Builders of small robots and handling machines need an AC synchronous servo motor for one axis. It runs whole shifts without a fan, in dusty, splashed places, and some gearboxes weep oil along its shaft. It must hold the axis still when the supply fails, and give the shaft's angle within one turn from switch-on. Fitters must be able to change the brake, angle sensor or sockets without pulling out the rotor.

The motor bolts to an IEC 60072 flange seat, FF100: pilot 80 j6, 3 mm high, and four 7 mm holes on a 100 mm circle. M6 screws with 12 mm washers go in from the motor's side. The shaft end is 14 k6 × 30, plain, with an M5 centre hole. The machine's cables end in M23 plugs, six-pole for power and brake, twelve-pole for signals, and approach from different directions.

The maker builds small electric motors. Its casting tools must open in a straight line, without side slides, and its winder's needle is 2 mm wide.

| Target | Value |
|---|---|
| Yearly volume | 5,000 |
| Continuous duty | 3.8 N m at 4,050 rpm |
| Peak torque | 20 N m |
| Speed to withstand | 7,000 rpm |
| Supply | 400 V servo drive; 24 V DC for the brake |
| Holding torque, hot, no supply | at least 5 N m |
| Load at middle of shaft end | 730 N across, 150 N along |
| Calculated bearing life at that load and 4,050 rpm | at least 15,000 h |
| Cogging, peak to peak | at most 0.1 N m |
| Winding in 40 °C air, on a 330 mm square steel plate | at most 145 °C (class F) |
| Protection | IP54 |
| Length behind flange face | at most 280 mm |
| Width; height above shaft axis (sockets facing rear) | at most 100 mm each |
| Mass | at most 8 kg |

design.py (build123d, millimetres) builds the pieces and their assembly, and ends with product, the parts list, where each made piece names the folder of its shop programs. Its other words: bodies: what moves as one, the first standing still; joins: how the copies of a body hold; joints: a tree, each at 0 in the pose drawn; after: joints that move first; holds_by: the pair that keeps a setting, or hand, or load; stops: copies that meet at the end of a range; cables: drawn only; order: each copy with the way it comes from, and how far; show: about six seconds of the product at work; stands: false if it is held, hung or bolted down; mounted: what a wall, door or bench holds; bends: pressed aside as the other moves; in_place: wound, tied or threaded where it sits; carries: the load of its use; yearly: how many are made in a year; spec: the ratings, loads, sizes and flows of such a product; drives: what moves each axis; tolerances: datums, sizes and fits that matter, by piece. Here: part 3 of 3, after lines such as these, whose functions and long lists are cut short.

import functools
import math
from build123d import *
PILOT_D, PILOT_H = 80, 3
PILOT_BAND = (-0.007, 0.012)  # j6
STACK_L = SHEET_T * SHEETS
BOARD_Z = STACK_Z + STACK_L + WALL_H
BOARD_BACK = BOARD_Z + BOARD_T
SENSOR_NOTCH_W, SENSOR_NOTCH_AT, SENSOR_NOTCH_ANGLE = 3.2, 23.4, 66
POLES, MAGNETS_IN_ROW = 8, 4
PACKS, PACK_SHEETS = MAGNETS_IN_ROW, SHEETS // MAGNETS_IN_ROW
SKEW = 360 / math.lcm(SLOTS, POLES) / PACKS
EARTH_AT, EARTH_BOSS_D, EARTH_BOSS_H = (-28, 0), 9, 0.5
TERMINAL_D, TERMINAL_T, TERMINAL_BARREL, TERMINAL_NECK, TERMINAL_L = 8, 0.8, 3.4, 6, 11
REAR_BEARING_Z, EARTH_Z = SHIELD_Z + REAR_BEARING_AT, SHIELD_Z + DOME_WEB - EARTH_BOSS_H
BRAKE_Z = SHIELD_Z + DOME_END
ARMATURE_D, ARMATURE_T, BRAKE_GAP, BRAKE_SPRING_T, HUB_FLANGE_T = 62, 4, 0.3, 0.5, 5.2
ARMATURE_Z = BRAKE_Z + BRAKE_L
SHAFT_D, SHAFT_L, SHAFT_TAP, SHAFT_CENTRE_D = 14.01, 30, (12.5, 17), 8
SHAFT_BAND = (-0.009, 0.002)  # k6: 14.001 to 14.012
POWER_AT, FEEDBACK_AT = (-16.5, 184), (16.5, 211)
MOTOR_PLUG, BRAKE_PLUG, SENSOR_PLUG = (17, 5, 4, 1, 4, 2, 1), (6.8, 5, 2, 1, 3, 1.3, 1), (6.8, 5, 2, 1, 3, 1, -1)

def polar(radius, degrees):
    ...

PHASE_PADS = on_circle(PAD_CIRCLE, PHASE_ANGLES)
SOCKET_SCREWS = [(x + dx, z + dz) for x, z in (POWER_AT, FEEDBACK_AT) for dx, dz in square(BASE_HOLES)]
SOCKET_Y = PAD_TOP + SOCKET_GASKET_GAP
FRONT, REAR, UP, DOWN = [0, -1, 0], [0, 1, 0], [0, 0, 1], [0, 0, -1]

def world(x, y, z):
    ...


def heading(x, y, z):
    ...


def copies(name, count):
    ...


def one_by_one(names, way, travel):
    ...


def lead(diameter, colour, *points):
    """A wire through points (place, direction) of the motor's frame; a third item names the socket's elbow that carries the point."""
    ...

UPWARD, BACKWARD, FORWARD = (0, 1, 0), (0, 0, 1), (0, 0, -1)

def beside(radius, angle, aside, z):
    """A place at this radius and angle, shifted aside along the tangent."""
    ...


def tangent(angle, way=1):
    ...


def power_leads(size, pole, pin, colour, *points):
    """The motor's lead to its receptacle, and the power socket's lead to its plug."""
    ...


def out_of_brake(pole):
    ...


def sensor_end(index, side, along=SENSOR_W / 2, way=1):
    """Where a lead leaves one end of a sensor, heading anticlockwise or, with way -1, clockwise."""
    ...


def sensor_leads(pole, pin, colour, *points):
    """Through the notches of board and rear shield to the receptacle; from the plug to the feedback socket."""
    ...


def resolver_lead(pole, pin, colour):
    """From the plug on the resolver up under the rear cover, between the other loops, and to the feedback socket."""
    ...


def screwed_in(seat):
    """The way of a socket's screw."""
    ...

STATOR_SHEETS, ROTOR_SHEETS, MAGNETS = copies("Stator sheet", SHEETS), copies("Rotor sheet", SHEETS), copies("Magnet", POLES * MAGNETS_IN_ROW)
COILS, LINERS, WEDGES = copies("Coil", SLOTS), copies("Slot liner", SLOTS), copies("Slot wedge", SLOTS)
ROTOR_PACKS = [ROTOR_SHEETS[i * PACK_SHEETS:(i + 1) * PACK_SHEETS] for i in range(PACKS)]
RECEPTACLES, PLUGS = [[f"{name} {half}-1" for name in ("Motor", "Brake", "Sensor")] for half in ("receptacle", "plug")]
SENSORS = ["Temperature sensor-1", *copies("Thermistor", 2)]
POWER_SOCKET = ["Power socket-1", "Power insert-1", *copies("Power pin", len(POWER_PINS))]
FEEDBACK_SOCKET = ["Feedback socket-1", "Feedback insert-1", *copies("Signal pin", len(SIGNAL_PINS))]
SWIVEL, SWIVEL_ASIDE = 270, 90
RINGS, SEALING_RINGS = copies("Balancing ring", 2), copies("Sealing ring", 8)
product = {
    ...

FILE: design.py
    "joints": [
        {"name": "shaft", "type": "hinge", "on": "frame", "moves": "rotor", "at": world(0, 0, 0), "axis": FRONT, "after": {"brake": BRAKE_GAP}},
        {"name": "brake", "type": "slide", "on": "rotor", "moves": "armature", "at": world(0, 0, ARMATURE_Z), "axis": REAR, "range": [0, BRAKE_GAP]},
        # The sockets are swivelled by hand when the motor is installed; friction and end stops are inside them.
        {"name": "power swivel", "type": "hinge", "on": "frame", "moves": "power elbow", "at": world(POWER_AT[0], SOCKET_Y, POWER_AT[1]), "axis": DOWN,
         "range": [0, SWIVEL], "holds_by": ["Power socket flange-1", "Power socket-1"]},
        {"name": "feedback swivel", "type": "hinge", "on": "frame", "moves": "feedback elbow", "at": world(FEEDBACK_AT[0], SOCKET_Y, FEEDBACK_AT[1]), "axis": UP,
         "range": [-SWIVEL_ASIDE, SWIVEL - SWIVEL_ASIDE], "after": {"power swivel": SWIVEL_ASIDE}, "holds_by": ["Feedback socket flange-1", "Feedback socket-1"]},
    ],
    "stops": [
        {"joint": "brake", "at": 0, "between": ["Brake armature-1", "Brake body-1"]},
        {"joint": "brake", "at": BRAKE_GAP, "between": ["Brake armature-1", "Brake hub-1"]},
    ],
    "bends": [["Brake spring-1", "Brake armature-1"]],
    # 184 turns a phase on a 90 mm stack, skewed, give 1.17 N m/A with the magnets at 130 C: 3.5 A rated at 4,050 rpm, 4.7 A at stall, 20 A at peak. The rotor bears 7,000 rpm.
    "drives": [
        {"joint": "shaft", "by": ["Coil-1", "Magnet-1"], "rated": 3.8, "peak": 20, "speed": 4050 * 6, "brake": True},
        # The brake's magnets close it with 900 N; its coil only cancels them, and the flat spring opens it. Its armature turns with the shaft
        {"joint": "brake", "by": ["Brake body-1", "Brake armature-1"], "with": "shaft", "rated": 900, "peak": 900, "speed": 7.5},
    ],
    # The servo drive, with the fuses, the current limit and the stop circuit, stands in a cabinet of its own; the leads end at the two sockets.
    # Motor rail: the drive's inverter, 400 V, 4.7 A, 20 A peak; power socket, three leads of 1 mm2, motor plug, connection board, coils in star.
    # Brake rail: the drive's brake output with its varistor, 24 V DC, 0.65 A; power socket, red and blue leads, brake plug, brake coil. A stop drops it.
    # Earth: power socket, a lead of 1 mm2, the motor plug's leading pole, ring terminal with its own screw in the rear shield. The lead is green and yellow
    # Resolver: the drive's 7 V 4 kHz reference, 50 mA, and its sine and cosine inputs; feedback socket, six leads, resolver plug.
    # Temperature: the drive's 1 mA sensor input; feedback socket, sensor plug, two double-insulated leads, the silicon sensor and both thermistors in series.
    # The sensors guard against lasting overload; the drive's own model of the heat limits the time at peak current.
    "cables": [
        *power_leads(MOTOR_PLUG, 0, 3, "green", ((EARTH_AT[0], EARTH_AT[1] + TERMINAL_L, EARTH_Z - TERMINAL_BARREL / 2), UPWARD),
                     ((-21.5, 27.5, BRAKE_Z - 7.3), (1, 1.3, 0)), ((-15.6, 34.2, BRAKE_Z - 4), (0.5, 0.6, 1))),
        *power_leads(MOTOR_PLUG, 1, 2, "black", ((*PHASE_PADS[2], BOARD_BACK), BACKWARD), ((-10.8, 35.2, BRAKE_Z), BACKWARD)),
        *power_leads(MOTOR_PLUG, 2, 4, "brown", ((*PHASE_PADS[1], BOARD_BACK), BACKWARD), ((-6.5, 35.2, BRAKE_Z), BACKWARD)),
        *power_leads(MOTOR_PLUG, 3, 1, "grey", ((*PHASE_PADS[0], BOARD_BACK), BACKWARD), ((8, 32.5, BRAKE_Z - 5.5), (-1, 0.35, 0.25)),
                     ((-2.5, 35.3, BRAKE_Z + 3), BACKWARD)),
        *power_leads(BRAKE_PLUG, 0, 5, "red", out_of_brake(0)),
        *power_leads(BRAKE_PLUG, 1, 0, "blue", out_of_brake(1)),
        *[lead(SENSOR_PLUG[5], "white", sensor_end(i, 1), sensor_end(i + 1, -1)) for i in range(2)],
        *sensor_leads(0, 3, "white", sensor_end(2, 1)),
        *sensor_leads(1, 1, "yellow", sensor_end(0, 1, 0.6), *[(beside(SENSOR_NOTCH_AT, angle, 0, BOARD_Z - 2), tangent(angle)) for angle in (10, 32, 54)]),
        *[resolver_lead(pole, pin, colour) for pole, (pin, colour) in enumerate(zip((5, 6, 7, 4, 2, 0), ("red", "black", "yellow", "blue", "white", "grey")))],
    ],
    "order": [
        {"put": ["Front shield-1"]},
        *one_by_one(["Front circlip-1", "Wave washer-1"], REAR, 45),
        *[{"group": f"pack {i + 1}", "steps": [{"put": pack[:1]}, *one_by_one(pack[1:], REAR, 2)]} for i, pack in enumerate(ROTOR_PACKS)],
        {"group": "rotor", "steps": [
            {"put": ["Shaft-1"]},
            {"put": ["Balancing ring-1"], "from": REAR, "travel": 190},
            {"put": ["Core key-1"], "from": UP, "travel": 10},
            *one_by_one([f"@pack {i + 1}" for i in range(PACKS)], REAR, 190),
            *[{"put": [magnet], "from": heading(*polar(1, 360 / POLES * i + SKEW * (i // POLES)), 0), "travel": 10} for i, magnet in enumerate(MAGNETS)],
            {"put": ["Balancing ring-2"], "from": REAR, "travel": 100},
            {"put": ["Bandage-1"], "in_place": "wound"},
            {"put": ["Rear bearing inner ring-1", "Rear bearing outer ring-1"], "from": REAR, "travel": 85},
            {"put": ["Front bearing inner ring-1", "Front bearing outer ring-1"], "from": FRONT, "travel": 65},
            {"put": ["Shaft circlip-1"], "from": FRONT, "travel": 50}]},
        {"put": ["@rotor"], "from": REAR, "travel": 80},
        {"put": ["O-ring-1"], "from": REAR, "travel": 185},
        {"group": "shield", "steps": [
            {"put": ["Rear shield-1"]},
            *one_by_one(["Earth terminal-1", "Earth washer-1", "Earth screw-1"], FRONT, 30)]},
        {"group": "stator", "steps": [
            {"put": STATOR_SHEETS[:1]}, *one_by_one(STATOR_SHEETS[1:], REAR, 5),
            {"put": LINERS, "from": REAR, "travel": STACK_L + 5},
            {"put": ["End insulator-1"], "from": FRONT, "travel": 10},
            {"put": ["End insulator-2"], "from": REAR, "travel": 10},
            {"put": COILS, "in_place": "wound"},
            {"put": WEDGES, "from": REAR, "travel": STACK_L + 20},
            {"put": SENSORS, "from": REAR, "travel": 15},
            {"put": ["Connection board-1"], "from": REAR, "travel": 10},
            {"put": ["Stator housing-1"], "from": FRONT, "travel": STACK_L + 15},
            *one_by_one(["O-ring-2", "@shield"], REAR, 25)]},
        # The rotor stands in its front bearing. A centre reaches its tail through the rear shield's open seat, and holds it against the magnets' pull until the rear bearing is in.
        {"put": ["@stator"], "from": REAR, "travel": 200},
        {"put": SEALING_RINGS[:4], "from": REAR, "travel": 25},
        {"put": copies("Tie screw", 4), "from": REAR, "travel": 115},
        *one_by_one(["Rear circlip-1", "Bearing shim-1", "Gap shim-1"], REAR, 75),
        {"put": ["Key-1"], "from": UP, "travel": 10},
        {"put": ["Brake body-1"], "from": REAR, "travel": 75},
        {"put": copies("Brake screw", 3), "from": REAR, "travel": 35},
        {"put": ["Brake hub-1", "Brake spring-1", "Brake armature-1"], "from": REAR, "travel": 70},
        *one_by_one(["Resolver spacer-1", "Resolver rotor-1", "Shaft nut-1"], REAR, 40),
        *one_by_one(["Housing gasket-1", "Lead guard-1"], REAR, 85),
        {"put": copies("Guard screw", 2), "from": REAR, "travel": 45},
        {"put": RECEPTACLES, "from": UP, "travel": 15},
        {"put": ["Lead tie-1", "Plug tie-1"], "in_place": "tied"},
        # Each socket comes whole and wired. Its plugs go down the passage and out through the window while the housing is still open at both ends.
        {"group": "housing", "steps": [
            {"put": ["Rear housing-1"]},
            {"put": copies("Socket gasket", 2), "from": UP, "travel": 10},
            {"put": ["Power socket flange-1", *POWER_SOCKET], "from": UP, "travel": 45},
            {"put": ["Feedback socket flange-1", *FEEDBACK_SOCKET], "from": UP, "travel": 45},
            *[{"put": [screw], **screwed_in(seat)} for screw, seat in zip(copies("Socket screw", 8), SOCKET_SCREWS)]]},
        {"put": ["@housing"], "from": REAR, "travel": 85},
        {"put": SEALING_RINGS[4:], "from": REAR, "travel": 15},
        {"put": copies("Housing screw", 4), "from": REAR, "travel": 95},
        {"put": ["Resolver stator-1"], "from": REAR, "travel": 30},
        {"put": copies("Servo cleat", 3), "from": REAR, "travel": 15},
        {"put": copies("Cleat screw", 3), "from": REAR, "travel": 20},
        *one_by_one([*PLUGS, "Resolver plug-1"], REAR, 20),
        *one_by_one(["Cover gasket-1", "Rear cover-1"], REAR, 10),
        {"put": copies("Cover screw", 4), "from": REAR, "travel": 15},
        {"put": copies("Dust cap", 2), "from": REAR, "travel": 20},
        {"put": ["Nameplate-1", "Stock label-1"], "from": UP, "travel": 10},
        {"put": ["Warning label-1"], "from": [-1, 0, 0], "travel": 10},
    ],
    "show": [
        {"move": {"brake": BRAKE_GAP}, "seconds": 0.5},
        {"move": {"shaft": 1080}, "seconds": 2.5},
        {"move": {"shaft": 990}, "seconds": 0.6},
        {"move": {"shaft": 0}, "seconds": 2},
        {"move": {"brake": 0}, "seconds": 0.5},
    ],
    "tolerances": {
        "Shaft": {"features": [{"at": [SHAFT_D / 2, 0, -SHAFT_L / 2], "size": list(SHAFT_BAND)}]},
        "Front shield": {"features": [{"at": [PILOT_D / 2, 0, -PILOT_H / 2], "size": list(PILOT_BAND)}]},
    },
    "stands": False,
    "mounted": ["Front shield-1"],
    "carries": [{"on": ["Shaft-1"], "newtons": 730}],
    "spec": {"grams": 6900, "volts": 400, "ip": 54, "mates": [["Front shield-1", "PCD 100"], ["Shaft-1", "M5"]],
             "loads": [{"joint": "shaft", "newton_metres": 20}]},
}
